**Background**

A consumer brand sells pool equipment to private owners and has its products made under contract. It wants a cordless robotic pool cleaner for family pools up to 6 × 10 m and 3 m deep. Owners of such pools dislike floating cables, and they lift the cleaner out themselves after each run.

**Goals**

- Scrub and vacuum the floor, and climb the walls.
- Pass over every surface at least twice on one charge, in a run of 2.5 hours.
- Draw at least 12 m³/h through the filter and hold back grains of 0.2 mm.
- Hold at least 3 litres of dirt. The owner empties it from above, without tools and without turning the robot over.
- Show a dark, see-through top.
- Cost no more than €170 ex works, at 20,000 a year.

**Constraints**

- Size at most 500 × 450 × 270 mm, so that it fits on a garage shelf.
- Mass at most 8.5 kg dry.
- It is lifted by hand before it has drained, which pulls 120 N on its grip. The full, wet dirt container pulls 40 N on its own grip.
- Electrical parts sealed to IP68 for 3 m of water.
- No more than 30 V DC at full charge, the limit for equipment in pool water.
- With everything open that opens without tools, no 12 mm test finger may reach a pump blade.
- Chlorinated or salted water, grit and full sun for years.
- It must settle level on the floor by itself when dropped in, and drain when lifted out.

# The design

## What the pool asks

- **Pressure.** 3 m of water is 29 kPa.
- **Area.** The floor is 60 m² and the walls are 96 m², so two passes are 312 m². The brush's two halves, together 254 mm wide, sweep 0.051 m²/s at 0.2 m/s, or 457 m² in 2.5 h. That leaves about 30% for overlap and turns.
- **Wall.** Trimmed to weigh 0.2 kg under water, the robot needs 2 N to climb. Drag adds 2 N (½ × 1000 × 0.2² × 0.094 m² × 1.1).
- **Turning on a dry deck.** At 7.3 kg, skidding takes about 9 N a side (0.6 × 72 N × 0.297 m / 4 / 0.356 m).

## Sink, grip and empty: the layout

| Choice | Taken | Weighed against it | Why it loses |
|---|---|---|---|
| Hull | Flooded, with one dry box | Whole hull sealed | It displaces over 10 litres and needs over 10 kg to sink; the limit is 8.5 |
| Grip | Two tracks | Four wheels, two driven | With half the pressing force on driven wheels, the wall needs friction of 0.84 instead of 0.42 |
| Brush drive | From the track motors | Its own motor | A third gearmotor, shaft seal and driver, against the €170 |
| Pump | Ahead of the basket | Above it | The owner would have to move the pump and its lead aside at every emptying |
| Emptying | Basket lifted out under a lid | Flap in the floor | The owner would have to turn the robot over |

Water enters a floor slot of 150 × 30 mm, passes a rubber flap into the basket and leaves through the mesh. The pump throws it out upward. At 15 m³/h, 4.2 kg/s leaves the grille at about 2 m/s and presses the tracks down with about 8 N. Two foam floats sit high and a steel plate lies low, so that the robot should land on its tracks.

## One motor for track and brush

Each side has a 24 V gearmotor of 1 N m at 100 rpm. A 24-tooth pinion turns an intermediate gear of 40, which turns 18 teeth on the brush shaft. Another 16 teeth there drive a ring of 74 inside the wheel. The wheel turns at 29 rpm and the brush 4.6 times as fast.

- **Available at the wheel:** 1 × 3.47 × 60% = 2.1 N m. The brush takes 0.7, which leaves 1.4; I rate it at 1.3.
- **Needed:** 0.6 N m for turning on a dry deck, 0.14 on the wall.
- **Weakest teeth:** with no losses and no load on the brush, the 16-tooth section carries 62 N over 6 mm of full face. 62 / (6 × 1.5 × 0.3) = 23 MPa, and twice that at the driver's limit. Acetal yields at about 65 MPa; the teeth's fatigue life must be calculated before release.

The pinion's 56 N acts 54 mm from the gearbox face, which would put 3 N m of bending on the motor shaft. The pinion therefore runs in a bush in the hull and takes only torque from the shaft's two flats. Backlash is 0.3 mm, for grit. The bushes are HDPE, which does not swell in water and so keeps its play.

The track is moulded 0.5% short. The wheels stretch it by 5 mm, which gives an estimated 15 N a run.

## Pump and guards

A 60 mm propeller sits directly on a 45 W brushless motor. It needs about 30 W at 2,300 rpm, or 0.12 N m; the motor gives 0.15. When the gyroscope shows a climb, the controller raises it to 2,500 rpm. That takes 30 W × (2,500 / 2,300)³ / 262 rad/s = 0.147 N m, too close to 0.15 for an estimated load, and about 24 × 2,500 / 2,800 = 21.4 V, which six cells no longer give late in a run. It needs a stronger motor, wound for a lower voltage. Twenty-four bars close the intake all round with gaps under 8 mm; they take about 30% of its width, which costs some flow. The outlet grille's gaps are 7 mm or less.

## Keeping 3 m of water out

The box holds the battery, the main and protection boards and the motors. Three shafts leave it through 8 × 16 × 7 lip seals. Twelve screws squeeze a 2.8 mm gasket by a fifth. Water presses on the cover with 760 N (29 kPa × 118 × 220 mm), so 14 mm ribs stiffen it. A one-way valve lets out gas from the cells.

Eight cells in series would reach 33.6 V. Six reach 25.2 V and suit the 24 V gearmotors. One row of six holds 71 Wh and runs 1.1 h at the 58 W that a run draws on average. There are two, twelve 18650 cells with 142 Wh, but 2.5 h ask for a third.

## Shells that shrink differently

The chassis is ABS and the outer shells are ASA. A 0.2% difference in shrinkage moves each end of the hood's 277 mm diagonal by 0.28 mm, but a close round seat gives only 0.17. Hood, rear shell and dry box therefore each have one pair of seats slotted across the robot, which sets them fore and aft, and one pair that is wider all round.

## Materials and processes at 20,000 a year

| Pieces | Material | Process and what it asks |
|---|---|---|
| Front body, hood, rear shell, side covers, hinge keepers, outlet | ASA, for the sun | Injection moulding; slides for handle pocket, port and clips |
| Chassis, lid liner, key cup, guide ring, basket handle, wheel discs | ABS | Injection moulding; a slide for each chassis flank |
| Lid, key plate | PC | Injection moulding |
| Dry box, cover, motor mounts | PC-ABS | Injection moulding; drafted walls |
| Cell holders, battery clamp | PC-ABS V0 | Injection moulding |
| Wheels, gears, brush plugs and holder, handle pins | Acetal | Injection moulding |
| Wheel and gear bushes | HDPE | Injection moulding |
| Tracks; brush rings | TPU; TPE | Injection moulding; the track as an endless loop |
| Basket; impeller | PP; PP-GF30 | Injection moulding; the impeller's parting follows its blades |
| Mesh | Fabric, 180 micron | Die-cut, welded in |
| Flaps, skirt, port cap | EPDM | Pressed; plugs strip from the mould |
| Gasket, key cap, key window | Silicone | Pressed |
| Brush shafts; ballast | Stainless 316 | Sawn and turned; stamped |
| Brush cores | PVC | Sawn from extruded tube |
| Battery strips | Pure nickel, entered as nickel silver | Stamped |
| Floats; battery pad | Foam | Foamed in a shut mould; die-cut |
| Circuit boards | FR4 | Etched, reflowed |

Bought parts are the motors, seals, cells, thermistor, M8 connectors and plugs, relief valve, charge socket, nuts, washers, hinge pins, clips and screws.

## Leads, assembly and service

Motor and battery leads stay inside the box. Only the key and the charging socket plug in from outside, with five and three pins so that they cannot be swapped. The inner leads let the cover rise 130 mm for unplugging.

1. Fill, close and leak-test the dry box, then add impeller, guide ring and floats.
2. Fit drain flaps, skirt, brush holder, gear bushes and ballast to the chassis, then screw in the box, starting all four screws before tightening any.
3. Set on the front body, plug in the charging socket and the key, then add hood, rear shell and outlet.
4. Fit gears, brushes, wheels and tracks, and clip on the side covers.
5. Drop in the basket and hang the lid.

The owner needs no tool to empty the basket. Changing a brush means taking the track off. Changing the battery is a workshop job, under the hood, the rear shell and twelve cover screws.

## Check against the brief

- **Size:** met; 440 × 400 × about 235 mm, or 238 on unbent fins, of 500 × 450 × 270.
- **Mass:** met by estimate; 7.3 kg, or 7.6 with six more cells of 46 g, of 8.5 allowed.
- **Run of 2.5 h:** missed. New cells last 142 × 93% / 51 = 2.6 h on the floor, where a loss of 4% in capacity already uses up the margin. With the pump at its wall speed the robot draws 62 W (51 + 38 × 0.28). Walls are 96 of the 156 m², so a run draws 58 W on average and ends after 142 × 93% / 58 = 2.3 h. The pack needs six more cells: 213 × 93% / 58 = 3.4 h. They fit beside the others, as nine columns take 182 of the box's 220 mm. Still to be worked out are strips that join the cells in threes, a wider clamp, and new ways for the leads of battery and pump; mass and cost rise.
- **Two passes:** to be tested; 420 m² in 2.3 h against 312 on ideal paths.
- **Flow of 12 m³/h:** to be tested; estimated at 15, less what the intake's bars cost and what bypasses the mesh.
- **0.2 mm grains:** missed. The 180 micron mesh holds them, but some water bypasses it through the hull's unsealed seams, the openings in its flanks for clips and gear bushes, its air vents of 2 to 3.5 mm and the 0.3 mm play between basket and inlet. Openings, vents and play pass such grains, so the basket needs a rubber lip round the inlet, seams and openings need seals, and the vents need flaps that stand open until the pump's suction shuts them, since air must leave as the robot sinks and enter as it drains. How lip, seals and flaps are shaped and held has still to be worked out.
- **3 litres:** met; about 4.2 up to the ledge.
- **Emptying from above, see-through top:** met; the lid opens 108° by a finger tab, the basket lifts out by its handle, and the lid is dark, clear PC.
- **Wall climbing:** to be tested; with the pump at 2,300 rpm and 0.3 kg under water, it would need friction of about 0.6 on wet tile, and I assume no more on a dry deck. On walls the pump therefore runs at 2,500 rpm, which asks for the stronger motor, and presses with 8 × (2,500 / 2,300)² = 9.5 N, and floats of 0.39 litres each leave only 0.2 kg under water: (2 + 2) / 9.5 = 0.42, which a grip test on wet tile must confirm. The intake's bars cost some of this force: a tenth less flow would leave 9.5 × 0.9² = 7.7 N and ask for friction of 0.52. Six more cells weigh 0.28 kg, so with them the floats need about 0.3 litres more; there is room under the hood and beside the basket. Below 0.2 kg the robot might not sink, as trapped air lifts up to 0.1 kg and salted water about 0.02 (0.3% of 7 kg).
- **Lifts of 120 N and 40 N:** to be tested. The 120 N passes from the grip into the chassis through four 3.5 mm screws in the front body's sides and, once the 0.3 mm seam above the grip closes, through the hood and its front screws.
- **IP68 at 3 m:** to be tested.
- **30 V:** met; 25.2 V.
- **Test finger:** to be tested. The gaps of grille and bars stop it. If the bars stood only toward the basket's well, a bent finger might reach round the guide ring's legs with the basket out, so they stand round the whole intake.
- **Sun, salt and grit:** to be tested, gear wear first. The lid's PC and the tracks' TPU need grades stabilised against sunlight, not yet specified.
- **Settling level and draining:** to be tested.
- **€170:** not costed; parts, moulds and labour must be priced before release. The shared brush drive, the single dry box and moulded gears serve it.

Still open: the brush leaves 27 mm unswept in the middle and about 60 mm at each side. Overlapping lanes and head-on runs at the walls must cover these strips. Where floor and wall meet at a sharp edge, the tracks keep the brush about 30 mm from it; that strip and corners of about 60 × 60 mm stay unbrushed, and the buyer must say whether that will do. The key is the only stop; we have to ask the buyer whether a lid switch is wanted too. Some shells may still not fit their seats, so the first mouldings must be measured and the moulds corrected.

## Six cells, a stronger pump motor and some seals short

The model that follows lacks the six added cells, with the larger floats that they ask for, the stronger pump motor, and the lip, seals and vent flaps against grains. They hold up the series, but not the trial robots.

design.py (build123d, millimetres) builds the pieces and their assembly, and ends with product, the parts list, where each made piece names the folder of its shop programs. Its other words: bodies: what moves as one, the first standing still; joins: how the copies of a body hold; joints: a tree, each at 0 in the pose drawn; stops: copies that meet at the end of a range; couples: gears, screws, belts and cables; rolls: how it runs on the floor; cables: drawn only; order: each copy with the way it comes from, and how far; show: about six seconds of the product at work; along: threaded on before the wire is fixed; limbs: a latch, tab or flap that bends as part of its piece; yearly: how many are made in a year; spec: the ratings, loads, sizes and flows of such a product; drives: what moves each axis. Part 1 of 3:

FILE: design.py
"""Cordless tracked pool cleaner. The brush is at -x, the left side at -y; heights are measured from the cleats' tips."""
from functools import cache
from math import acos, atan2, cos, degrees, hypot, pi, radians, sin, sqrt, tan

from build123d import *


ADD, CUT, KEEP = Mode.ADD, Mode.SUBTRACT, Mode.INTERSECT
SIDES = (-1, 1)
WALL, DRAFT, FINE_DRAFT, SEAM_GAP, FLANGE_GAP = 2.5, 1.0, 0.6, 0.15, 0.25
FAR = 400  # beyond every piece
DIMPLE_DEPTH = 0.3

# Thread-forming screws: pilot hole, clearance hole and boss for each size
PILOT = {2.2: 1.7, 2.9: 2.3, 3.5: 2.8, 4.2: 3.3}
LID_PILOT = 1.9  # wider in the lid, since polycarbonate cracks under a lasting hoop stress
CLEAR = {2.2: 2.6, 2.9: 3.3, 3.5: 3.9, 4.2: 4.6}
BOSS = {2.2: 5.0, 2.9: 6.4, 3.5: 7.4, 4.2: 8.4}

# Tracks
WHEELBASE, AXLE_Z = 297, 71.5
AXLE_X = WHEELBASE / 2
BELT_R, BELT_T, CLEAT_H = 64.5, 3, 4
CLEATS, WHEEL_TEETH, BELT_TOOTH_H = 49, 40, 3
TOOTH_PITCH = 2 * WHEELBASE / (2 * CLEATS - WHEEL_TEETH)
BELT_STRETCH = 0.005  # the track is moulded so much shorter than its way round the wheels
BELT_Y, BELT_W = 160, 36  # inner edge and width
WHEEL_Y, WHEEL_W, FLANGE_T = 166, 22, 2.5
RAIL_REACH, RAIL_T, RAIL_RAMP, RAIL_RISE = BELT_R - 2.2, 2.6, 16, 5  # rails guide the track's inner teeth onto each wheel
LOWER_RAIL, UPPER_RAIL, NOSE_RAIL = (-125, 125), (55, 125), (-125, -77)  # from and to, along x
COVER_R, COVER_RIM_R, COVER_PANEL_R, COVER_Y = 61.5, 54, 32.5, 200
COVER_POST_X, COVER_CLIP_X, COVER_POST_Y = 62, 42, 192

# Brush
BRUSH_R, FINS, BRUSH_ANGLE = 40, 20, 233.3
RINGS, RING_L, RING_PITCH, CORE_AF, CORE_Y, SHAFT_AF = 5, 24.2, 25.7, 26, 13.5, 8

# Gear train: pinion, intermediate gear, two-section brush gear, ring in the wheel
MODULE, BACKLASH, FACE, TOOTH_LEAD = 1.5, 0.3, 8, 1
Z_PINION, Z_MIDDLE, Z_BRUSH_IN, Z_BRUSH_OUT, Z_RING = 24, 40, 18, 16, 74
BRUSH_REACH = MODULE * (Z_RING - Z_BRUSH_OUT) / 2
BRUSH_X = -AXLE_X + BRUSH_REACH * cos(radians(BRUSH_ANGLE))
BRUSH_Z = AXLE_Z + BRUSH_REACH * sin(radians(BRUSH_ANGLE))
FIN_REACH = BRUSH_R - BRUSH_Z  # the soft fins bend on a floor, and the robot stands on its tracks; it is drawn so much higher, on unbent fins
MOTOR_X = -AXLE_X + MODULE * (Z_PINION + Z_MIDDLE) / 2
SEAT_Y, BUSH_FLANGE, GEAR_Y, AXLE_END_Y = 154, 1.5, 155.8, 186
AXLE_D, BUSH_D, JOURNAL_D, GEAR_BUSH_D, RUN_PLAY = 22, 26.4, 14, 18, 0.3

# Shells. A ring is an outline in a plane that slopes along x: its front and rear points (x, z)
CREASE = ((-181.7, 225.5), (209.5, 111.3))
DECK = ((-156.5, 234.2), (195, 196.8))
SIDE_Y, SIDE_Z, SIDE_LEAN = 158, 150, 10  # half width of the upper shells at that height, and their lean
CROWN_X, CROWN_STEP = -171, 15.1  # the top's height on the centre line, and its drop to the side, at even steps from there
CROWN_Z = (237.5, 233.5, 231.2, 230.8, 230.7, 230.6, 230.3, 229.8, 228.9, 228, 227.1, 226.3, 225.5,
           224.7, 223.9, 223, 222.1, 221, 219.7, 218.2, 216.2, 213.5, 210, 205.4, 199.3, 191.5)
CROWN_DROP = (3.5, 2.2, 1.8, 2.8, 4, 5, 5.8, 6.5, 7, 7.6, 8.1, 8.6, 9.1, 9.6, 10.1, 10.7, 11.2, 11.7, 12.1, 12.4, 12.3, 11.5, 10, 7.5, 4.3, 1.5)
SHOULDER = ((-207, 164.3), (-110, 145))  # lower edge of the bevel round the nose; VISOR_FOOT is its upper edge
VISOR_FOOT = ((-192.5, 172.7), (-66, 148))
V_BAND = (((-55, 140), (15, 168)), ((-50, 152), (-2, 173)))  # lower and upper edge of the band that rises to the crease
VISOR_LEAN, V_BOTTOM, V_ROUND, TOP_ROUND = 7, (-62, 142), 30, 4
NOSE_X, NOSE_Z, NOSE_Y = -214, 80, 158.5
LID_EDGE, LID_SEAM, LID_CORNER_R, LID_GAP, DECK_STEP = ((-65.5, 230), (-51, 202.7)), ((-51, 202.7), (195, 177.5)), 16, 0.8, 3.5
DECK_RISE = ((168, 183.8), (191, 187.8))  # under the lid, the deck turns up toward the rear
LID_GATE_X, LID_GATE_D = 44, 5
HOOD_SEAM = ((-13, 197.5), (-2, 173))
ARCH = ((15, 168), (36, 160.5, 40), (48, 150.5, 6), (179, 150.5, 28), (204, 106))
GRIP_Z, GRIP_BACK_X, GRIP_Y, BAR_DEPTH, BAR_BEVEL = (177.5, 211), -141, (75, 105), 14, 2
VENT_X, VENT_Y, VENT_D = -109.4, 114, 3.5  # air leaves the hood as the robot sinks
VENT_SLOTS, VENT_SLOT = [(x, s * 20) for x in (-155, -130) for s in SIDES], (3, 12, 1.4)  # at its crown, on both sides of the fence
PORT_X, PORT_Z, PORT_CAP_D, PORT_SEAT_T = -212.7, 108, 24, 4.4
TETHER_Y, TETHER_GRIP, PULL_TAB_L, PANEL_HOLE = 36, 4.2, 38, 12.3  # the hole is for M12 x 1.5
POD_X, POD_Y, POD_D, POD_Z, POD_TILT, BEZEL_Z = -93.5, -92, 38.5, 233.6, 3, 230.8
POD_SEAT_Z, POD_EAR_Z, POD_EARS = 224.5, 214, [(-24, 15), (24, -15)]
HINGE_X, HINGE_Z, HINGE_Y, HINGE_W, HINGE_PIN_D, HINGE_SCREW_X, LID_OPEN = -76, 224, 56, 16, 4, -89, 108
HINGE_WELL_X, HINGE_FLOOR, KEEPER_T = (-108.5, -55), 191.5, 3.3  # the tails of the lid's arms swing in wells, and stop on their rear walls
CATCH_Z, CATCH_DEPTH, TAB_W, TAB_T, TAB_GAP, TAB_TIP = 161, 1.2, 48, 1.6, 0.7, (209.4, 151.1)
LINER_X, LINER_Z, LINER_Y = (34, 146), (210, 200), 96
LINER_SCREWS = [(x, s * 70, z) for x, z in ((52, 212.5), (112, 207.5)) for s in SIDES]

# Chassis
HULL_Y, FLOOR_Z, RIM_Z, REAR_RIM_Z, TUNNEL_R = 150, 12, 118, 154, 44
FLOOR_TOP, ROOF_Z = FLOOR_Z + WALL, BRUSH_Z + TUNNEL_R
TOWER_Z, TOWER_Y, HOOD_SCREW_X, SHELL_SCREW_XS = 134, 134, -30, (20, 128)
FRONT_TOWER, FRONT_TOWER_Z = (-149, 116), 213.5
# Hood, rear shell and dry box each stand on four seats. One pair is slotted across the robot, and sets the piece fore and aft;
# the other pair is wider all round. Seats and screw holes have so much more room, for the mouldings' unlike shrinkage
SHELL_SLACK, BOX_SLACK = 0.7, 0.4
NOSE_SCREW_XS, NOSE_SCREW_Z, NOSE_HEM_Z, NOSE_END_X = (-135, -80), 110.5, 104.5, -68
INLET_X, INLET_L, INLET_W, INLET_TOP = 70, 30, 150, 47
SPRUE_TRIM_D, TOWER_VENT_D, TOWER_VENT_X = 6, 2, 4.9
SKIRT_X, SKIRT_PLUG_X, SKIRT_PLUG_YS = 95, 102, (-96, -58, -20, 20, 58, 96)
DRAIN_X, DRAIN_Y, DRAIN_PLUG_X, DRAIN_PLUG_PITCH = 143, 60, 122, 28
HOLDER_SCREW_PITCH = 28
BALLAST_X, BALLAST_SCREW_Y = 28, 70

# Dry box and pump
BOX_X, BOX_L, BOX_W, BOX_R, BOX_Z, BOX_TOP, BOX_WALL, BOX_FLANGE = -63.5, 124, 226, 7, 25, 100, 3, 12
BOX_FEET = [(BOX_X + s * 44, t * 92) for s in SIDES for t in SIDES]
PUMP_X, PUMP_BORE, PUMP_FACE_Z, RING_Z, OUTLET_Z, OUTLET_TOP, TOWER_TOP = -39, 62, 145, 164, 190, 225.5, 218
COVER_RIB_H, COVER_RIB_YS, COVER_CROSS_X = 14, (38, 56, 74, 96), -88
FLOATS, FLOAT_Z, FLOAT_SIZE = [(-53, s * 85) for s in SIDES], BOX_TOP + BOX_WALL + COVER_RIB_H, (94, 74, 60)
OUTLET_D, OUTLET_EAR_Y, OUTLET_EAR_W = PUMP_BORE + 5.2, 38, 9.6

# Filter basket
BASKET_X, BASKET_L, BASKET_W, BASKET_R, BASKET_Z, LEDGE_Z = 97, 154, 224, 22, 27, 174
HANDLE_Z, EAR_TOP, HOLD_DOWN_X = 187, 199.5, 83
KEY_RIB_Y, KEY_RIB_RAMP, KEY_NOTCH_W = 118, (42, 62), 11  # a rib on the right wall lets the basket in one way round only


# ---------------------------------------------------------------- shapes that many pieces use

def outline(points):
    """A flat face through (u, v) corners; a third number rounds that corner."""
    spots, edges = [], []
    for k, (u, v, *r) in enumerate(points):
        here = Vector(u, v)
        if not r or not r[0]:
            spots.append([here])
            continue
        a, b = ((Vector(*points[j % len(points)][:2]) - here).normalized() for j in (k - 1, k + 1))
        half = acos(a.dot(b)) / 2
        spots.append([here + a * (r[0] / tan(half)), here + (a + b).normalized() * (r[0] / sin(half) - r[0]), here + b * (r[0] / tan(half))])
    for spot, following in zip(spots, spots[1:] + spots[:1]):
        if len(spot) == 3:
            edges.append(Edge.make_three_point_arc(*spot))
        edges.append(Edge.make_line(spot[-1], following[0]))
    face = Face(Wire(edges))
    return face if face.normal_at().Z > 0 else -face


def across(points, y0=-FAR, y1=FAR):
    """An outline in (x, z), drawn across from y0 to y1."""
    return Solid.extrude(Plane.XZ.offset(-y0) * outline(points), (0, y1 - y0, 0))


def block(x0, x1, y0, y1, z0, z1):
    return Solid.make_box(abs(x1 - x0), abs(y1 - y0), abs(z1 - z0), Plane((min(x0, x1), min(y0, y1), min(z0, z1))))


def turned(*points):
    """An outline in (r, z), revolved about z."""
    return Solid.revolve(Plane.XZ * outline(points), 360, Axis.Z)


def peg(d, z0, z1, draft=FINE_DRAFT):
    """A round post or hole, d across at z0, that narrows toward z1 by the draft."""
    return turned((0, z0), (d / 2, z0), (d / 2 - abs(z1 - z0) * tan(radians(draft)), z1), (0, z1))


def rod(d, z0, z1):
    return peg(d, z0, z1, 0)


def dimple(d):
    """What a drill leaves where it trims a sprue off below a face; z = 0 on the face, and points out of it."""
    return turned((0, 1), (d / 2, 1), (d / 2, -DIMPLE_DEPTH), (0, -DIMPLE_DEPTH - d / 2 / tan(radians(59))))


def drafted(shape, z0, z1, draft):
    """shape(more) is an outline that is symmetric about x, so much wider; it is shape(0) at z0 and narrows toward z1 by the draft."""
    tall = abs(z1 - z0)
    wide, narrow = (z0, z1) if draft >= 0 else (z1, z0)
    face = shape(max(-tall * tan(radians(draft)), 0))
    solid = Solid.extrude_taper(face, (0, 0, tall), abs(draft)) if draft else Solid.extrude(face, (0, 0, tall))
    return Pos(0, 0, wide) * Rot(180 * (narrow < wide), 0, 0) * solid


def pad(length, width, r, z0, z1, draft=DRAFT):
    """A rounded rectangle, of that size at z0, that narrows toward z1 by the draft."""
    return drafted(lambda more: outline([(i * (length / 2 + more), j * (width / 2 + more), r and r + more) for i, j in ((1, 1), (-1, 1), (-1, -1), (1, -1))]),
                   z0, z1, draft)


def eased(d, slack, slotted, z0, z1, draft=0.0):
    """A hole, d across at z0, with so much more room: along y only if it is slotted, else all round. It narrows toward z1 by the draft."""
    def slot(more):
        r, y = d / 2 + more, slack / 2
        corners = [(r, y), (-r, y), (-r, -y), (r, -y)]
        return Face(Wire([Edge.make_three_point_arc(corners[0], (0, y + r), corners[1]), Edge.make_line(corners[1], corners[2]),
                          Edge.make_three_point_arc(corners[2], (0, -y - r), corners[3]), Edge.make_line(corners[3], corners[0])]))
    return drafted(slot, z0, z1, draft) if slotted else peg(d + slack, z0, z1, draft)


def rib(a, b, z0, z1, t=1.8):
    """A drafted blade from a to b in plan, t thick at its root z0."""
    middle, angle = ((a[0] + b[0]) / 2, (a[1] + b[1]) / 2), degrees(atan2(b[1] - a[1], b[0] - a[0]))
    return Pos(*middle) * Rot(0, 0, angle) * pad(hypot(b[0] - a[0], b[1] - a[1]), t, 0, z0, z1, FINE_DRAFT)


def hexagon(af, z0, z1, draft=0.0):
    return drafted(lambda more: outline([polar((af / 2 + more) / cos(pi / 6), 60 * k) for k in range(6)]), z0, z1, draft)


def hexagon_lead(af, z0, af1, z1):
    """A lead-in from one size across flats to another."""
    return ruled(*[Wire.make_polygon([(*polar(size / 2 / cos(pi / 6), 60 * k), z) for k in range(6)]) for size, z in ((af, z0), (af1, z1))])


def polar(r, angle):
    return r * cos(radians(angle)), r * sin(radians(angle))


def height(line, x):
    (x0, z0), (x1, z1) = line
    return z0 + (z1 - z0) * (x - x0) / (x1 - x0)


def shifted(line, by):
    """A line in (x, z), moved square to itself; upward if it runs toward +x."""
    (x0, z0), (x1, z1) = line
    k = by / hypot(x1 - x0, z1 - z0)
    return [(x - k * (z1 - z0), z + k * (x1 - x0)) for x, z in line]


def meet(a, b):
    """Where two lines in (x, z) cross."""
    rate = (height(a, 1) - height(a, 0)) - (height(b, 1) - height(b, 0))
    x = (height(b, 0) - height(a, 0)) / rate
    return x, height(a, x)


def under(line, lift=0.0):
    """All that lies below a line of the side view."""
    line = shifted(line, lift)
    return across([(-FAR, height(line, -FAR)), (FAR, height(line, FAR)), (FAR, -FAR), (-FAR, -FAR)])


def outboard(side, x, y, z, angle=0.0):
    """The place of a piece whose z points outward on that side, with its x at that angle in the side view."""
    return Plane((x, side * y, z), x_dir=(cos(radians(angle)), 0, sin(radians(angle))), z_dir=(0, side, 0)).location


def rail(side, span, y, z):
    """A rail from the wall at y out to the track's inner teeth, with a ramp at each end."""
    half, tall = (span[1] - span[0]) / 2, WHEEL_Y - 0.3 - y
    plan = across([(-half, -2), (half, -2), (half, tall - RAIL_RISE), (half - RAIL_RAMP, tall), (RAIL_RAMP - half, tall), (-half, tall - RAIL_RISE)])
    return outboard(side, span[0] + half, y, z) * (pad(2 * half, RAIL_T, 0, -1, tall + 1) & plan)


def ring(front, rear, half, corner, bow, inset=(0, 0, 0)):
    """A closed outline in a sloping plane: bowed ends, round corners, straight sides. half, corner, bow: at the front and the rear; inset: front, sides, rear."""
    along = Vector(rear[0] - front[0], 0, rear[1] - front[1])
    plane = Plane((front[0], 0, front[1]), x_dir=along, z_dir=along.cross(Vector(0, 1, 0)))
    slope, ends = (half[1] - half[0]) / along.length, []
    for way, tip, r, big in ((1, inset[0], corner[0] - inset[1], bow[0]), (-1, along.length - inset[2], corner[1] - inset[1], bow[1])):
        hub, level = tip + way * big, half[0] - inset[1] - r * hypot(1, slope)
        a, b, c = 1 + slope ** 2, level * slope - hub, hub ** 2 + level ** 2 - (big - r) ** 2
        u = (-b - way * sqrt(b * b - a * c)) / a
        centre, out = Vector(u, level + slope * u), Vector(-slope, 1).normalized()
        ray = (centre - Vector(hub, 0)).normalized()
        ends.append((Vector(tip, 0), centre + ray * r, centre + (ray + out).normalized() * r, centre + out * r))
    (f0, f1, f2, f3), (r0, r1, r2, r3) = ends
    arc, line = Edge.make_three_point_arc, Edge.make_line

    def m(p):
        return Vector(p.X, -p.Y)
    return plane * Wire([arc(m(f1), f0, f1), arc(f1, f2, f3), line(f3, r3), arc(r3, r2, r1), arc(r1, r0, m(r1)),
                         arc(m(r1), m(r2), m(r3)), line(m(r3), m(f3)), arc(m(f3), m(f2), m(f1))])


def ruled(*rings):
    return Solid.make_loft(list(rings), ruled=True)


def one(shape):
    """The largest solid of a result."""
    return max(shape.solids(), key=lambda s: s.volume)


# ---------------------------------------------------------------- the skin; t is the depth under its outer surface

def side_y(z):
    return SIDE_Y - (z - SIDE_Z) * tan(radians(SIDE_LEAN))


@cache
def sky(t):
    """All that lies over the cambered top."""
    half, shares = side_y(DECK[0][1]) + 2, [k / 5 for k in range(-6, 7)]
    net = [[(CROWN_X + k * CROWN_STEP, f * half, top - t - drop * (0.6 * f ** 2 + 0.4 * f ** 4)) for f in shares] for k,
           (top, drop) in enumerate(zip(CROWN_Z, CROWN_DROP))]
    return Solid.extrude(Face.make_surface_from_array_of_points(net, tol=0.05, min_deg=3), (0, 0, 80))


@cache
def skin(t):
    """Hood, lid and rear shell as one body: leaning sides, the facet over the handle and the cambered top."""
    rings = []
    for f, corner, bow, facet in ((-0.2, (28, 49), (400, 900), 1.7), (1.3, (42, 47), (400, 900), 2.8)):
        front, rear = [tuple(a + f * (b - a) for a, b in zip(p, q)) for p, q in zip(CREASE, DECK)]
        rings.append(ring(front, rear, (side_y(front[1]), side_y(rear[1])), corner, bow, (facet * t, 1.015 * t, 1.03 * t)))
    body = one(ruled(*rings).cut(sky(t)))
    return body.fillet(TOP_ROUND - t, body.faces().sort_by_distance((0, 0, FAR))[0].edges()) if t <= WALL else body


def lid_room(front, seam):
    """All that lies behind the lid's front edge and above its seam, each moved by so much toward the lid."""
    edge, low = shifted(LID_EDGE, front), shifted(LID_SEAM, seam)
    return across([(-80, height(edge, -80)), (*meet(edge, low), LID_CORNER_R - seam), (FAR, height(low, FAR)), (FAR, height(edge, -80))])


@cache
def deck(t):
    """What is left of the skin without the lid: the step that locates it, and the pump's tower."""
    rise = TOWER_TOP - 195
    tower = Pos(PUMP_X, 0) * turned((0, 190), (44.5 - t, 190), (44.5 - t, 195), (44.5 - t - rise / 3 + t / 3, TOWER_TOP - t), (0, TOWER_TOP - t))
    fall, climb = shifted(LID_SEAM, DECK_STEP - t), shifted(DECK_RISE, -t)
    step = across([on_line(fall, -FAR), (*meet(fall, climb), 60 + t), on_line(climb, FAR), (FAR, -FAR), (-FAR, -FAR)])
    body = skin(t).cut(lid_room(-t, -t)).fuse(one(skin(t + 3) & step), tower)
    return one(body.cut(Pos(PUMP_X, 0) * peg(OUTLET_D + 2 + 2 * t, 240, TOWER_TOP - t + 0.5, DRAFT)))


def hood_room(grow):
    """The hood's share of the deck: ahead of the slanted seam, and round the pump's tower."""
    seam = shifted(HOOD_SEAM, grow)
    ahead = across([(-FAR, 260), (meet(seam, ((0, 260), (1, 260)))[0], 260), (meet(seam, ((0, 100), (1, 100)))[0], 100), (-FAR, 100)])
    return ahead.fuse(block(-FAR, -20, -FAR, FAR, 205, 260), Pos(PUMP_X, 0) * rod(94 + 2 * grow, 100, 260))


def shell_edge(lift):
    """All that lies under the lower edge of hood and rear shell: the crease and the arch over the track."""
    crease = shifted(CREASE, lift)
    arch = [(x - lift * (x > 170), z + lift, *r) for x, z, *r in ARCH[1:]]
    return across([(-FAR, height(crease, -FAR)), (ARCH[0][0], height(crease, ARCH[0][0])), *arch, (FAR, arch[-1][1]), (FAR, -FAR), (-FAR, -FAR)])


@cache
def nose_wall(t):
    top = 180
    lean = (SHOULDER[0][0] - NOSE_X) / (SHOULDER[0][1] - NOSE_Z)
    return ruled(*[ring((NOSE_X + lean * (z - NOSE_Z), z), (110, z), (half + 1, half - 2), (22, 90), (1200, 1200), (t, t, t))
                   for z, half in ((NOSE_Z - 10, NOSE_Y), (top, NOSE_Y - 2.2))])


def visor_y(x, z):
    """Half width of the visor, which hangs inward from the crease."""
    return side_y(height(CREASE, x)) - 0.4 - (height(CREASE, x) - z) * tan(radians(VISOR_LEAN))


def on_line(line, x):
    return x, height(line, x)


@cache
def visor(t):
    foot = ((VISOR_FOOT[0][0] - 2.6, VISOR_FOOT[0][1] - 12), on_line(shifted(VISOR_FOOT, -12), 58))
    head = ((CREASE[0][0] + 1.3, CREASE[0][1] + 4), on_line(shifted(CREASE, 4), 56))
    return ruled(*[ring(a, b, (visor_y(*a), visor_y(*b)), (30, 60), (400, 1200), (1.03 * t, t, t)) for a, b in (foot, head)])


def v_band(side, t):
    """All that lies under the rising band, which twists from the bevel's slope to that of the rear shell."""
    sections = []
    for x, wall_y in ((-90, 157.4), (22, 156.1)):
        low, high = Vector(wall_y, height(V_BAND[0], x)), Vector(visor_y(*on_line(V_BAND[1], x)) - 1.4 * (x > 0), height(V_BAND[1], x))
        along = high - low
        inward = Vector(-along.Y, along.X).normalized() * t
        a, b = low - along * 0.45 + inward, high + along * 0.4 + inward
        sections.append(Wire.make_polygon([(x, side * y, z) for y, z in ((a.X, a.Y), (b.X, b.Y), (100, b.Y), (100, 60), (a.X, 60))]))
    return ruled(*sections)


@cache
def front_skin(t):
    """The nose with its bevel and V-shaped band, and the visor above it."""
    lower = (SHOULDER[0], on_line(SHOULDER, 120)), (NOSE_Y - 0.6, NOSE_Y - 0.6)
    upper = (VISOR_FOOT[0], on_line(VISOR_FOOT, 120)), (visor_y(*VISOR_FOOT[0]), visor_y(*on_line(VISOR_FOOT, 120)))
    rings = []
    for f, corner, bow in ((-0.5, 19, 2800), (1.35, 32, 325)):
        ends = [(a[0] + f * (b[0] - a[0]), a[1] + f * (b[1] - a[1])) for a, b in zip(lower[0], upper[0])]
        rings.append(ring(*ends, [a + f * (b - a) for a, b in zip(lower[1], upper[1])], (corner, 40), (bow, 1200), (1.5 * t, 1.9 * t, t)))
    shoulder = ruled(*rings).fuse(under(SHOULDER, -3.4), block(21, FAR, -FAR, FAR, 60, 200), *[v_band(side, t) for side in SIDES])
    body = one(one(nose_wall(t) & shoulder).fuse(visor(t)))
    valleys = [e for e in body.edges() if e.length < 25 and hypot((e @ 0.5).X - V_BOTTOM[0], (e @ 0.5).Z - V_BOTTOM[1]) < 4]
    return body.fillet(V_ROUND + t, valleys)

# ---------------------------------------------------------------- shells

def well(top, slotted):
    """Outside and inside of a screw well that reaches down from a deck onto a chassis tower. Those beside the hood's seam are slotted"""
    outside = peg(12.6, TOWER_Z - 1.5, top, -FINE_DRAFT).cut(eased(BOSS[3.5] + 0.3, SHELL_SLACK, slotted, TOWER_Z - 1.5, TOWER_Z, 2))
    return outside, peg(8.4, TOWER_Z + WALL, top + 10, -FINE_DRAFT).fuse(eased(CLEAR[3.5], SHELL_SLACK, slotted, TOWER_Z, TOWER_Z + WALL))


HOOD_WELLS = [(HOOD_SCREW_X, s * TOWER_Y) for s in SIDES]
SHELL_WELLS = [(x, s * TOWER_Y) for x in SHELL_SCREW_XS for s in SIDES]
FRONT_TOWERS = [(FRONT_TOWER[0], s * FRONT_TOWER[1]) for s in SIDES]
POD_SCREWS = [(POD_X + x, POD_Y + y) for x, y in POD_EARS]
ARM_T, ARM_YS = 3.2, [s * HINGE_Y + e * (HINGE_W / 2 - 2) for s in SIDES for e in SIDES]
PIN_TOP = HINGE_Z + HINGE_PIN_D / 2 + 0.1
ARM_TAIL = ((HINGE_X - 30.8, HINGE_Z - 5), (HINGE_X, HINGE_Z + 4))  # the upper edge of an arm's tail


def hinge_wells(t):
    x0, x1 = HINGE_WELL_X
    return [Pos((x0 + x1) / 2, s * HINGE_Y) * pad(x1 - x0 + 2 * t, HINGE_W + 2 * t, t, HINGE_FLOOR - t, 240, -FINE_DRAFT) for s in SIDES]


def outlet_room():
    """The way through the hood for the outlet and its two screw wells."""
    wide = OUTLET_EAR_W + 0.7
    return Pos(PUMP_X, 0) * peg(OUTLET_D + 0.7, 200, 225, -FINE_DRAFT).fuse(pad(wide, 2 * OUTLET_EAR_Y + wide, wide / 2 - 0.1, 200, 225, -FINE_DRAFT))


def make_hood():
    core = deck(WALL / 2)
    with BuildPart() as hood:
        add(deck(0))
        add(deck(WALL), mode=CUT)
        # A fence that carries the handle pocket's walls up to the deck
        corners = [(-170, 5 - GRIP_Y[1]), (GRIP_BACK_X + 2.5, 11 - GRIP_Y[1]), (GRIP_BACK_X + 2.5, GRIP_Y[1] - 11), (-170, GRIP_Y[1] - 5)]
        add([rib(a, b, 234, 205, 2.2) & core for a, b in zip(corners, corners[1:])])
        add(shell_edge(SEAM_GAP), mode=CUT)
        add(hood_room(0), mode=KEEP)
        # Tabs that locate it inside the visor
        for side in SIDES:
            for x in (-115, -65):
                z = height(CREASE, x)
                tab = rib((x, side * (side_y(z) - 9)), (x, side * (side_y(z) + 2)), 232, z - 4, 2) & block(-FAR, FAR, -170, 170, 100, 240)
                add((tab & core.fuse(block(-FAR, FAR, -170, 170, 100, z - 0.5))).cut(block(x - 2, x + 2, side * (side_y(z) - 3.6), side * 170, 100, z + 0.7)))
        for x, y in HOOD_WELLS:
            outside, inside = well(height(LID_SEAM, x) + DECK_STEP - WALL / 2, slotted=True)
            add(Pos(x, y) * outside)
            add(Pos(x, y) * inside, mode=CUT)
        for (x, y), size, z in [(p, 3.5, FRONT_TOWER_Z) for p in FRONT_TOWERS] + [(p, 2.9, POD_EAR_Z) for p in POD_SCREWS]:
            add(Pos(x, y) * peg(BOSS[size], z, 235, -FINE_DRAFT) & core)
            add(Pos(x, y) * peg(PILOT[size] + 0.1, z, 240) & deck(WALL), mode=CUT)
        with Locations((POD_X, POD_Y)):  # bezel of the key, with the seat for its sealing flange and a notch that clocks it
            add(turned((0, POD_SEAT_Z), (POD_D / 2 + 2.6, POD_SEAT_Z), (POD_D / 2 + 2.7, 227.2), (POD_D / 2 + 1.7, BEZEL_Z), (0, BEZEL_Z)))
            add([peg(POD_D + 0.8, POD_SEAT_Z, 235), block(0, POD_D / 2 + 1.5, -1.65, 1.65, POD_SEAT_Z, POD_SEAT_Z + 2.2)], mode=CUT)
        add(outlet_room(), mode=CUT)
        add([Pos(VENT_X, s * VENT_Y) * rod(VENT_D, 220, 240) for s in SIDES] + [Pos(*p) * pad(*VENT_SLOT, 220, 240, 0) for p in VENT_SLOTS], mode=CUT)
        add([rib((-48, y), (-36, y), 204, FLOAT_Z + FLOAT_SIZE[2] + 0.2, 2.4) for _, y in FLOATS])  # over the floats
        # In each hinge well, a fin that carries the pin and ties it to the stop, with a boss for the keeper
        (x0, x1), r = HINGE_WELL_X, HINGE_PIN_D / 2 + 0.05
        add([outside & core.fuse(block(x0 - 9, x1 + 4, -90, 90, 180, 203)) for outside in hinge_wells(WALL)])
        add(hinge_wells(0), mode=CUT)
        fin = across([(x0 - 1, PIN_TOP), (HINGE_X - r - 0.03, PIN_TOP), (HINGE_X - r, HINGE_Z - r, r - 0.05),
                      (HINGE_X + r, HINGE_Z - r, r - 0.05), (HINGE_X + r + 0.03, PIN_TOP),
                      (HINGE_X + 8, PIN_TOP), (x1 - 4, 207), (x1 + 1, 207), (x1 + 1, HINGE_FLOOR - 1), (x0 - 1, HINGE_FLOOR - 1)])
        with Locations(*[(0, s * HINGE_Y) for s in SIDES]):
            add([rib((x0 - 2, 0), (x1 + 2, 0), HINGE_FLOOR - 1, 230, 4.2) & fin, Pos(HINGE_SCREW_X, 0) * peg(BOSS[2.9] + 1, HINGE_FLOOR - 1, PIN_TOP)])
            add([Pos(HINGE_SCREW_X, 0) * hole for hole in (rod(PILOT[2.9], PIN_TOP - 9, PIN_TOP), peg(3.8, HINGE_FLOOR - WALL, PIN_TOP - 11))], mode=CUT)
    return hood.part


@cache
def rear_deck(t):
    """The deck with the sunken ledge on which the basket hangs."""
    return deck(t).cut(Pos(BASKET_X, 0) * pad(BASKET_L + 9 + 2 * t, BASKET_W + 17 + 2 * t, BASKET_R + 6 + t, LEDGE_Z - t, 215, -DRAFT))


def rear_x(z):
    """The rear face on the centre line."""
    return CREASE[1][0] + (z - CREASE[1][1]) * (DECK[1][0] - CREASE[1][0]) / (DECK[1][1] - CREASE[1][1])


def make_rear_shell():
    with BuildPart() as shell:
        add(rear_deck(0))
        for side in SIDES:  # the flare over the track
            def on_side(points, proud):
                return Wire.make_polygon([(x, side * (side_y(z) + proud), z) for x, z in points])
            add(ruled(on_side([(41, 149), (52, 159.5), (138, 158.5), (153, 161), (158, 149)], -0.8),
                      on_side([(47, 149), (56, 155.5), (134, 155), (140, 154.5), (143, 149)], 2)))
        add(rear_deck(WALL), mode=CUT)
        add(shell_edge(SEAM_GAP), mode=CUT)
        add(hood_room(2 * SEAM_GAP), mode=CUT)
        with Locations((BASKET_X, 0)):
            add(pad(BASKET_L + 0.8, BASKET_W + 0.8, BASKET_R + 0.4, LEDGE_Z + 1, LEDGE_Z - 4), mode=CUT)
            add(Pos(0, KEY_RIB_Y - 5) * pad(KEY_NOTCH_W, 11.2, 1.5, LEDGE_Z + 0.1, LEDGE_Z - 4), mode=CUT)  # for the basket's rib
        for x, y in SHELL_WELLS:
            outside, inside = well(height(LID_SEAM, x) + DECK_STEP - WALL / 2, slotted=x == SHELL_SCREW_XS[0])
            add(Pos(x, y) * outside)
            add(Pos(x, y) * inside, mode=CUT)
        # Barb for the lid's catch, with a ramp on top
        x, tip = rear_x(CATCH_Z), rear_x(CATCH_Z) + TAB_GAP + CATCH_DEPTH
        add(across([(x - 1, CATCH_Z), (tip, CATCH_Z + 0.1), (tip - 0.1, CATCH_Z + 0.8),
                    (rear_x(CATCH_Z + 5) - 0.1, CATCH_Z + 5), (x - 1.7, CATCH_Z + 5)], -7, 7))
    return shell.part


def tab_back():
    """The inner face of the lid's tab in the side view, from the lid's seam down to its tip."""
    seam = LID_SEAM[1][1] + 0.2
    return [(rear_x(seam) + TAB_GAP, seam), (rear_x(158) + TAB_GAP, 158, 14), (TAB_TIP[0] - 1.3, 150.1)]


CATCH_WINDOW = (-8, 8, CATCH_Z - 0.3, CATCH_Z + 5.5)
LID_GATE = Pos(LID_GATE_X, 0, 223.7)


def make_lid():
    with BuildPart() as lid:
        add(skin(0))
        add(skin(WALL), mode=CUT)
        add(Pos(PUMP_X, 0) * peg(OUTLET_D + 5.8, TOWER_TOP + 0.4, 240, -FINE_DRAFT) & skin(WALL / 2))  # a collar that closes the lid against the pump's tower
        add(lid_room(LID_GAP, 0.05), mode=KEEP)
        add(Pos(PUMP_X, 0) * peg(OUTLET_D + 1.8, TOWER_TOP, 240), mode=CUT)
        # The finger tab, which springs over the rear shell's barb
        out = TAB_GAP + TAB_T
        face = [(TAB_TIP[0], TAB_TIP[1] - 0.9), (TAB_TIP[0], TAB_TIP[1] + 0.9), (rear_x(158.5) + out, 158.5, 12),
                (rear_x(181) + out, 181), (rear_x(195) - 0.6, 195), (rear_x(181) - 1.2, 181), (tab_back()[0][0] - 1.9, tab_back()[0][1])]
        add(across(tab_back() + face) & pad(2 * FAR, TAB_W, 0, 149, 196, 3))
        add(block(190, FAR, *CATCH_WINDOW), mode=CUT)
        # Two arms for each hinge pin. The open lid turns their tails flat onto the wells' rear walls
        stop = [Vector(HINGE_WELL_X[1] - HINGE_X, -depth).rotate(Axis.Z, -LID_OPEN) + (HINGE_X, HINGE_Z) for depth in (23.5, 18)]
        arm = across([*ARM_TAIL, (HINGE_X + 8, 232), (LINER_X[0] - 4, 232), (LINER_X[0] - 4, 217.5), (-6, 217.5),
                      (-6, 211, 4), (-53, 213), (HINGE_X - 4, HINGE_Z - 16.5), *[(p.X, p.Y) for p in stop[::-1]]]) & skin(0.3)
        add([rib((-120, y), (LINER_X[0], y), 231, 205, ARM_T) & arm for y in ARM_YS])
        add(Plane.XZ * Pos(HINGE_X, HINGE_Z) * rod(HINGE_PIN_D + 0.25, -80, 80), mode=CUT)
        for x, y, z in LINER_SCREWS:
            add(Pos(x, y) * peg(BOSS[2.2], z, 230, -FINE_DRAFT) & skin(WALL / 2))
            add(Pos(x, y) * rod(LID_PILOT, z, z + 6), mode=CUT)
        # Ribs over the basket's ears keep its rim on the ledge
        add([rib((HOLD_DOWN_X, s * (BASKET_W / 2 - 6)), (HOLD_DOWN_X, s * (BASKET_W / 2 + 6)), 225, EAR_TOP + 0.1, 2.2) & skin(WALL / 2) for s in SIDES])
        with Locations(LID_GATE):  # the mark of the sprue, with a lens under it that spreads the melt
            add(turned((0, -1.2), (7, -1.2), (7, -2.2), (2.5, -4.2), (0, -4.2)))
            add(dimple(LID_GATE_D), mode=CUT)
    return lid.part


def liner_body(t):
    (x0, x1), (z0, z1) = LINER_X, LINER_Z
    return (Pos((x0 + x1) / 2, 0) * pad(x1 - x0 - 2 * t, 2 * (LINER_Y - t), 20 - t, 190, 230, -3)).cut(under(((x0, z0), (x1, z1)), t))


def make_lid_liner():
    """The pale pan under the lid, which takes the jet from the inlet."""
    with BuildPart() as liner:
        add(liner_body(0))
        add(liner_body(1.8), mode=CUT)
        add(under(((LINER_X[0], LINER_Z[0] + 7), (LINER_X[1], LINER_Z[1] + 7))), mode=KEEP)
        for x, y, z in LINER_SCREWS:
            with Locations((x, y)):
                add((Pos(0, 0, z) * peg(9.2, 0, -8, -DRAFT) & Pos(-x, -y) * liner_body(0.9)))
                add([peg(5.6, z - 1.8, z - 10, -DRAFT), rod(CLEAR[2.2], z - 2, z)], mode=CUT)
    return liner.part


KEEPER_FRONT = HINGE_WELL_X[0] - HINGE_SCREW_X + 0.1


def make_hinge_keeper():
    """Covers a hinge well, flush with the deck, and holds the pin down; z = 0 on the fin, x = 0 at its screw"""
    half, tongue, reach = HINGE_W / 2 + 0.1, 3.9, HINGE_X - HINGE_SCREW_X + 6
    edge = [(KEEPER_FRONT, half, 1), (4, half), (4, tongue, 0.4), (reach, tongue)]
    with BuildPart() as keeper:
        extrude(outline([(x, -y, *r) for x, y, *r in edge] + edge[::-1]), amount=KEEPER_T, taper=DRAFT)
        add([peg(6, 2, KEEPER_T, -FINE_DRAFT), rod(CLEAR[2.9], 0, 2)], mode=CUT)
    return keeper.part


@cache
def grip(t):
    """The handle pocket, open to the front and upward."""
    sections = []
    for x, less in ((-200, 0), (-120, 15)):
        floor, low, wide = GRIP_Z[0] - 0.4 + less / 8 - t, GRIP_Y[0] - less + 3 + t / 2, GRIP_Y[1] - less + t
        corners = [(low, floor, 10 + t), (wide - 1, 203 - t / 2, 25 + t), (wide, 240)]
        sections.append((Plane.YZ.offset(x) * outline(corners + [(-y, *rest) for y, *rest in corners[::-1]])).outer_wire())
    back = GRIP_BACK_X + t
    return ruled(*sections) & across([(-FAR, 100), (back - 5.5, 100), (back + 3.5, 250), (-FAR, 250)])


BAR_FLOOR = ((-186.5, GRIP_Z[1] + 0.5), (-160, GRIP_Z[1] - 8))


def bar_bevel():
    """The room that takes off the bar's lower front edge."""
    rings = [ring(on_line(line, x), on_line(line, 0), (140, 140), (20, 20), (400, 400))
             for line, x in ((shifted(BAR_FLOOR, -1), -183.3 + BAR_BEVEL), (shifted(BAR_FLOOR, BAR_BEVEL + 2), -185.3))]
    return under(BAR_FLOOR, BAR_BEVEL + 1).cut(ruled(*rings))


def handle_bar():
    """The bar over the pocket's mouth, behind which the fingers hook: a channel that the hood covers."""
    def behind(depth, lean):
        return ruled(*[ring((CREASE[0][0] + depth + (225 - z) * lean, z), (0, z), (140, 140), (20, 20), (400, 400)) for z in (190, 245)])
    trough = behind(WALL, 0.02).cut(behind(BAR_DEPTH - 2.2, -0.02), under(BAR_FLOOR, WALL))
    return block(-FAR, -140, -110, 110, 195, 244).cut(under(BAR_FLOOR), bar_bevel(), behind(BAR_DEPTH, 0.02), trough)


def nose_hem():
    """All that lies under the front body's lower edge: behind the track, and up along the band."""
    band = shifted(V_BAND[0], -0.8)
    return across([(-FAR, NOSE_Z), (-192, NOSE_Z), (-176, NOSE_HEM_Z), (NOSE_END_X - 4, NOSE_HEM_Z),
                   on_line(band, NOSE_END_X), on_line(band, 40), (FAR, height(band, 40)), (FAR, -FAR), (-FAR, -FAR)])


def nose_y(x):
    """Half width of the front body at its screws, to a tenth."""
    return round(NOSE_Y + 0.2 - 3 * (x - NOSE_X) / (110 - NOSE_X), 1)


PORT = Plane((PORT_X, 0, PORT_Z), x_dir=(0, 0, 1), z_dir=(-1, 0, 0)).location


def make_front_body():
    with BuildPart() as body:
        add(front_skin(0))
        add(front_skin(WALL), mode=CUT)
        add(grip(WALL) & front_skin(WALL / 2))
        add(grip(0).cut(handle_bar()), mode=CUT)
        add(shell_edge(-SEAM_GAP), mode=KEEP)
        add(nose_hem(), mode=CUT)
        with Locations(PORT):  # seats of the charging socket and of its cap's tether
            add([rod(PORT_CAP_D - 2, -PORT_SEAT_T, 0), Pos(0, TETHER_Y) * rod(8, -2.5, 0)])
            add([rod(PANEL_HOLE, -10, 5), rod(PORT_CAP_D + 1, 0, 5), Pos(0, TETHER_Y) * rod(PLUG_D, -10, 5)], mode=CUT)
        add([rail(s, NOSE_RAIL, nose_y(NOSE_RAIL[1]) - 1.5, AXLE_Z + RAIL_REACH) for s in SIDES])
        with Locations(*[outboard(s, x, nose_y(x) - 0.3, NOSE_SCREW_Z) for s in SIDES for x in NOSE_SCREW_XS]):
            add([rod(8, 0, 3), rod(CLEAR[3.5], -4, 0)], mode=CUT)
    return body.part


# ---------------------------------------------------------------- chassis

def hull(t):
    """The tub's plan, from the floor to the rear rim. Its flat sides are upright outside and drafted inside."""
    rings = []
    for z, more in ((FLOOR_Z - 6, 1), (REAR_RIM_Z + 22, -0.1)):
        half = HULL_Y - (t * 0.86 + 1.5 * more if t == WALL else t)
        rings.append(ring((-207.3 + t + 2.7 * more, z), (196 - t - 2.7 * more, z), (half, half), (6 - t, 43 - t), (1200, 900)))
    return ruled(*rings)


def belly(t):
    """The side view of the tub's underside: brush tunnel, floor and the bevel at the rear."""
    x = BRUSH_X + TUNNEL_R + t
    return [(-FAR, ROOF_Z + t), (x, ROOF_Z + t, 24 + t), (x + 1.2, FLOOR_Z + t),
            (166 - 0.4 * t, FLOOR_Z + t, 20 - t), (226 - 0.4 * t, FLOOR_Z + t + 64), (226, FAR), (-FAR, FAR)]


RIM = [(-FAR, ROOF_Z + 10), (-196, ROOF_Z + 10), (-170, RIM_Z), (NOSE_END_X - 3, RIM_Z),
       on_line(shifted(V_BAND[0], 0.6), NOSE_END_X - 1), (20, 170.6), (40, 163), (53, REAR_RIM_Z), (FAR, REAR_RIM_Z)]
TOWERS = HOOD_WELLS + SHELL_WELLS
HOLDER_SCREWS = [(BRUSH_X + s * HOLDER_SCREW_PITCH / 2, 0) for s in SIDES]
SKIRT_PLUGS = [(SKIRT_PLUG_X, y) for y in SKIRT_PLUG_YS]
FORK = (-165, -28, ROOF_Z + 9)  # where the roof grips the key's cable
BALLAST_SCREWS = [(BALLAST_X, s * BALLAST_SCREW_Y) for s in SIDES]
BALLAST_Z, KEEL_Z, PLUG_D = FLOOR_TOP + 5.5, FLOOR_Z - 5.5, 4
CHASSIS_GATE = Pos(0, 0, FLOOR_Z) * Rot(180, 0, 0)


def tower_hollows():
    return ([Pos(x, y) * peg(12.4, 0, TOWER_Z - 14.5) for x, y in TOWERS] + [Pos(x, y) * peg(14.4, 50, FRONT_TOWER_Z - WALL) for x, y in FRONT_TOWERS])


def tower_vents():
    """They let the air out of the hollow towers."""
    return ([Pos(x + TOWER_VENT_X, y) * rod(TOWER_VENT_D, TOWER_Z - 17, TOWER_Z - 11) for x, y in TOWERS]
            + [Pos(x + TOWER_VENT_X, y) * rod(TOWER_VENT_D, FRONT_TOWER_Z - 5, FRONT_TOWER_Z + 2) for x, y in FRONT_TOWERS])


def inlet_chimney():
    """Its bevelled top finds the basket's funnel."""
    with BuildPart() as chimney:
        add(Pos(INLET_X, 0) * pad(INLET_L + 4.8, INLET_W + 4.8, 8.4, FLOOR_TOP - 1, INLET_TOP))
        chamfer(chimney.edges().group_by(Axis.Z)[-1], 1.4)
    return chimney.part


def cover_post():
    """z = 0 on the hull's side."""
    with BuildPart() as post:
        add(peg(13.5, -1, COVER_POST_Y - HULL_Y))
        chamfer(post.edges().sort_by(Axis.Z)[-1], 1)
    return post.part


def axle_boss():
    """z = 0 on the hull's side."""
    seat, end = SEAT_Y - HULL_Y, AXLE_END_Y - HULL_Y
    with BuildPart() as boss:
        add(peg(AXLE_D + 0.04, -2, end))
        add(peg(AXLE_D - 4.6, end, 0), mode=CUT)
        add(peg(BOSS[4.2] + 0.4, 0, end))
        with PolarLocations(0, 4, 45):
            add(rib((3, 0), (10, 0), 0, end - 3, 1.9))
        with PolarLocations(0, 4):
            add(rib((10, 0), (16.5, 0), -2, seat, 2.4))
        with PolarLocations(0, 2):  # lugs that key the bush, notches that key the disc
            add(rib((13.6, 0), (16.4, 0), seat, seat + BUSH_FLANGE - 0.2, 2.2))
            add(block(7, 12, -1.6, 1.6, end - 2, end), mode=CUT)
        add(peg(PILOT[4.2] + 0.05, end, 0), mode=CUT)
    return boss.part

def make_chassis():
    seat = SEAT_Y - HULL_Y

    def both(spots):
        return [outboard(side, x, HULL_Y, z) for side in SIDES for x, z in spots]
    gear_seats, posts = both([(BRUSH_X, BRUSH_Z), (MOTOR_X, AXLE_Z)]), both([(s * COVER_POST_X, AXLE_Z) for s in SIDES])
    nose_bosses = both([(x, NOSE_SCREW_Z) for x in NOSE_SCREW_XS])
    with BuildPart() as tub:
        add(hull(0) & across(belly(0)))
        # Cheeks beside the brush, and curtains along the floor
        cheek = across([(-191, ROOF_Z + 1), (-190, 30, 16), (-168, FLOOR_Z - 1, 30), (-128, KEEL_Z), (138, KEEL_Z),
                        (144, FLOOR_Z + 1), (-125, FLOOR_Z + 1), (-125, ROOF_Z + 1)], -HULL_Y, HULL_Y)
        add(cheek.cut(pad(FAR * 2, 2 * (HULL_Y - 2.5), 0, 0, ROOF_Z + 2, FINE_DRAFT)))
        # A flange all round closes the hull against the shells, so that the pump draws through the inlet
        flange = across(RIM + [(x + 2 * (x < 0), z - WALL) for x, z in RIM[::-1]])
        add([flange & block(-FAR, 14, -FAR, FAR, 0, FAR) & front_skin(WALL + FLANGE_GAP), flange & block(17, FAR, -FAR, FAR, 0, FAR) & skin(WALL + FLANGE_GAP)])
        # On each side: seats for the gear bushes with their lugs, posts for the cover, bosses for the front body, rails that keep the track on, axles
        add([p * peg(GEAR_BUSH_D + 5, -1, seat).fuse(rib((-11, 0), (11, 0), seat, seat + BUSH_FLANGE - 0.3, 4)) for p in gear_seats]
            + [p * cover_post() for p in posts]
            + [p * peg(BOSS[3.5], -1, 9) & nose_wall(WALL) for p in nose_bosses]
            + [rail(side, span, HULL_Y, AXLE_Z + s * RAIL_REACH) for side in SIDES for span, s in ((LOWER_RAIL, -1), (UPPER_RAIL, 1))])
        with Locations(*both([(s * AXLE_X, AXLE_Z) for s in SIDES])):
            add(axle_boss())
        add([hull(WALL) & across(belly(WALL)), across(RIM + [(FAR, FAR), (-FAR, FAR)])], mode=CUT)
    with BuildPart() as chassis:
        add(tub.part)
        # Webs tie the tall sides to the towers, against the pump's suction
        add([rib((x, y), (x, (HULL_Y - 0.5) * y / TOWER_Y), FLOOR_TOP - 1, TOWER_Z - 12, 3.6) for x, y in TOWERS])
        # Inside: towers for the shells, the inlet's chimney, a pad over the sprue, sockets for the box's feet, screw bosses, the cable's fork
        add([Pos(*p) * peg(16.4, FLOOR_TOP - 1, TOWER_Z - 12).fuse(peg(BOSS[3.5] + 0.1, TOWER_Z - 12, TOWER_Z)) for p in TOWERS]
            + [Pos(*p) * peg(18.6, 50, FRONT_TOWER_Z + 1.5) & across(belly(WALL / 2)) for p in FRONT_TOWERS]
            + [inlet_chimney(), peg(14, FLOOR_TOP - 1, FLOOR_TOP + 1.8, 55)]
            + [Pos(*p) * peg(BOSS[4.2] + 3.8 + BOX_SLACK, FLOOR_TOP - 1, FLOOR_TOP + 2) for p in BOX_FEET]
            + [Pos(*p) * peg(BOSS[3.5], ROOF_Z + 1, ROOF_Z + 12.6) for p in HOLDER_SCREWS]
            + [Pos(FORK[0] + s * 2.9, FORK[1]) * pad(2.1, 6, 0, ROOF_Z + 1, FORK[2] + 6, FINE_DRAFT) for s in SIDES]
            + [Pos(*p) * peg(BOSS[2.9] + 0.6, FLOOR_TOP - 1, BALLAST_Z) for p in BALLAST_SCREWS])
        # Openings in the sides: bush seats, pilot holes, windows for the cover's clips
        add([p * rod(GEAR_BUSH_D, -5, seat).fuse(rod(GEAR_BUSH_D + 0.6, seat, seat + 2)) for p in gear_seats]
            + [p * peg(8.8, COVER_POST_Y - HULL_Y, 0) for p in posts] + [p * rod(PILOT[3.5], -4, 9) for p in nose_bosses]
            + [p * pad(4.4, 15.2, 0, 1, -5) for p in both([(s * (COVER_CLIP_X - 0.95), AXLE_Z) for s in SIDES])], mode=CUT)
        # Openings in the floor: hollows of the towers, inlet, drain slots, holes for the plugs of flaps and skirt
        add(tower_hollows() + [Pos(INLET_X, 0) * pad(INLET_L + 0.4, INLET_W + 0.4, 6.2, FLOOR_Z - 1, INLET_TOP + 1)]
            + [Pos(DRAIN_X, s * DRAIN_Y + 10 * k) * pad(22, 6, 2.5, FLOOR_Z - 1, FLOOR_TOP + 1) for s in SIDES for k in range(-3, 4)]
            + [Pos(*p) * rod(PLUG_D, FLOOR_Z, FLOOR_TOP) for p in SKIRT_PLUGS + [(DRAIN_PLUG_X, s * DRAIN_Y + k * DRAIN_PLUG_PITCH) for s in SIDES for k in (-1, 0, 1)]], mode=CUT)
        add([*tower_vents(), CHASSIS_GATE * dimple(SPRUE_TRIM_D)], mode=CUT)
        # Screw holes, with the seats of the hood's bosses and the box's feet; those under the gearmotors are slotted
        add([Pos(*p) * rod(PILOT[3.5], TOWER_Z - 12, TOWER_Z) for p in TOWERS] + [Pos(*p) * rod(PILOT[2.9], FLOOR_Z + 1, BALLAST_Z) for p in BALLAST_SCREWS]
            + [Pos(*p) * rod(CLEAR[3.5] + SHELL_SLACK, FRONT_TOWER_Z - WALL,
                             FRONT_TOWER_Z).fuse(peg(BOSS[3.5] + 0.5 + SHELL_SLACK, FRONT_TOWER_Z + 1.5, FRONT_TOWER_Z, 3)) for p in FRONT_TOWERS]
            + [Pos(x, y) * eased(BOSS[4.2] + 0.5, BOX_SLACK, x < BOX_X, FLOOR_TOP + 2, FLOOR_TOP, 3)
               .fuse(eased(CLEAR[4.2], BOX_SLACK, x < BOX_X, FLOOR_Z, FLOOR_TOP)) for x, y in BOX_FEET]
            + [Pos(*p) * rod(PILOT[3.5], ROOF_Z, ROOF_Z + 11) for p in HOLDER_SCREWS], mode=CUT)
    return chassis.part


# ---------------------------------------------------------------- tracks, wheels and gears; z points outboard

FREE_PITCH = TOOTH_PITCH * (1 - BELT_STRETCH)
FREE_RUN = WHEELBASE - CLEATS * TOOTH_PITCH * BELT_STRETCH


def along_track(s):
    """The place s along the free belt's pitch line from its foremost point, on the belt's inner face, with y pointing out of the loop."""
    r = TOOTH_PITCH * WHEEL_TEETH / (2 * pi)
    turn, s = divmod(s - pi * r / 2, FREE_RUN + pi * r)
    x, angle = (s - FREE_RUN / 2, 0) if s < FREE_RUN else (FREE_RUN / 2, -degrees((s - FREE_RUN) / r))
    return Rot(0, 0, 180 * turn) * Pos(x, 0) * Rot(0, 0, angle) * Pos(0, BELT_R)


def make_track():
    """Drawn at its free length, and so into the wheels, which stretch it by 5 and pull each run with 15 N."""
    tip = BELT_T + CLEAT_H
    cleat = outline([(-3.5, BELT_T - 0.4), (3.5, BELT_T - 0.4), (2, tip), (1, tip), (0.5, tip - 0.8), (-0.5, tip - 0.8), (-1, tip), (-2, tip)])
    tooth = outline([(-2.3, 0.5), (-1.5, -BELT_TOOTH_H), (1.5, -BELT_TOOTH_H), (2.3, 0.5)])
    with BuildPart() as track:
        with BuildSketch():
            SlotCenterToCenter(FREE_RUN, 2 * (BELT_R + BELT_T))
            SlotCenterToCenter(FREE_RUN, 2 * BELT_R, mode=CUT)
            with Locations(*[along_track(2 * k * FREE_PITCH) for k in range(CLEATS)]):
                add(cleat)
        extrude(amount=BELT_W)
        with BuildSketch(Plane.XY.offset(WHEEL_Y - BELT_Y + 0.3)):
            with Locations(*[along_track((k + 0.5) * FREE_PITCH) for k in range(2 * CLEATS)]):
                add(tooth)
        extrude(amount=WHEEL_W - FLANGE_T - 0.8)
    return track.part


def gear_face(teeth, addendum=1.0, dedendum=1.25, thinning=BACKLASH / 2):
    """Involute teeth of 20 degrees, one of them centred on x."""
    pitch = MODULE * teeth / 2
    base, tip, root = pitch * cos(radians(20)), pitch + addendum * MODULE, pitch - dedendum * MODULE

    def half_angle(r):
        press = acos(min(base / r, 1))
        return degrees((pi * MODULE / 2 - thinning) / (2 * pitch) + tan(radians(20)) - radians(20) - tan(press) + press)
    start, edges = max(base, root), []
    flank = [start, start + 0.4 * (tip - start), tip]
    for k in range(teeth):
        at = 360 * k / teeth
        up, down = ([polar(r, at + way * half_angle(r)) for r in flank] for way in SIDES)
        foot, next_foot = polar(root, at + half_angle(start)), polar(root, at + 360 / teeth - half_angle(start))
        if root < base:
            edges.append(Edge.make_line(polar(root, at - half_angle(start)), up[0]))
        edges += [Edge.make_three_point_arc(*up), Edge.make_line(up[2], down[2]), Edge.make_three_point_arc(*down[::-1])]
        if root < base:
            edges.append(Edge.make_line(down[0], foot))
        edges.append(Edge.make_line(foot, next_foot))
    return Face(Wire(edges))


def pointed_gear(teeth, z0, z1):
    """Its teeth are pointed at the end z0, so that they find the mate's gaps as it is pushed in."""
    full = Pos(0, 0, z0 + (TOOTH_LEAD if z1 > z0 else -TOOTH_LEAD)) * gear_face(teeth)
    return ruled((Pos(0, 0, z0) * gear_face(teeth, 0.3, 1.3, 1.4)).outer_wire(), full.outer_wire(), (Pos(0, 0, z1) * gear_face(teeth)).outer_wire())


WEB_Z = FACE
HUB_END = AXLE_END_Y - WHEEL_Y - 0.2


def bush_r(y):
    """The wheel bush tapers by its draft, and the bores that run on it likewise."""
    return BUSH_D / 2 - (y - SEAT_Y - BUSH_FLANGE) * tan(radians(FINE_DRAFT))


def wheel(hub_start):
    """A sprocket for the track's inner teeth, with a flange outboard."""
    top, rim = WHEEL_W - FLANGE_T, BELT_R - BELT_TOOTH_H - 0.3

    def sprocket(z):
        less = (top - z) * tan(radians(FINE_DRAFT))
        shape = ((rim - less, -2.6 + less), (BELT_R - 0.02 - less, -1.7 + less), (BELT_R - 0.02 - less, 1.7 - less), (rim - less, 2.6 - less))
        return Wire.make_polygon([(*polar(r, 360 * k / WHEEL_TEETH + degrees(w / r)), z) for k in range(WHEEL_TEETH) for r, w in shape])
    mouth, bore, web = bush_r(WHEEL_Y + hub_start) + RUN_PLAY / 2, bush_r(WHEEL_Y + HUB_END) + RUN_PLAY / 2, (WEB_Z, WEB_Z + WALL)
    with BuildPart() as part:
        add(ruled(sprocket(0), sprocket(top)))
        add(rod(2 * BELT_R - 0.4, top, WHEEL_W))
        add([peg(2 * rim - 4.4, 0, web[0]), peg(2 * rim - 3.8, WHEEL_W, web[1])], mode=CUT)
        add([peg(BUSH_D + 5.2, web[0], hub_start), peg(BUSH_D + 5, web[1], HUB_END)])
        with PolarLocations(0, 8):
            add(rib((bore + 1, 0), (rim - 1, 0), web[1], HUB_END - 2, 2))
        with PolarLocations(38, 8, 22.5):
            add(peg(20, web[0] - 1, web[1] + 1), mode=CUT)
        add(turned((0, hub_start), (mouth + 0.5, hub_start), (mouth, hub_start + 0.5), (bore, HUB_END), (0, HUB_END)), mode=CUT)
    return part.part


def make_drive_wheel():
    with BuildPart() as part:
        add(wheel(GEAR_Y + FACE + 0.3 - WHEEL_Y))
        with BuildSketch():  # the ring gear; a gap is centred on x
            Circle(BELT_R - BELT_TOOTH_H - 1.5)
            add(gear_face(Z_RING, 1.25, 0.8, -BACKLASH / 2), mode=CUT)
        extrude(amount=WEB_Z)
        with PolarLocations(BELT_R - BELT_TOOTH_H - 0.6, WHEEL_TEETH):  # cores under the sprocket's teeth
            add(peg(2.2, 0, WEB_Z + 1.5), mode=CUT)
    return part.part


def make_idler():
    return wheel(GEAR_Y - WHEEL_Y)


def make_wheel_bush():
    """z = 0 on the axle boss's shoulder"""
    length = AXLE_END_Y - SEAT_Y
    with BuildPart() as bush:
        add(turned((0, 0), (17, 0), (17, BUSH_FLANGE), (BUSH_D / 2, BUSH_FLANGE),
                   (bush_r(AXLE_END_Y - 0.6), length - 0.6), (bush_r(AXLE_END_Y) - 0.6, length), (0, length)))
        add(peg(AXLE_D + 0.05, 0, length), mode=CUT)
        with PolarLocations(0, 2):
            add(block(13.4, 18, -1.25, 1.25, 0, BUSH_FLANGE), mode=CUT)
    return bush.part
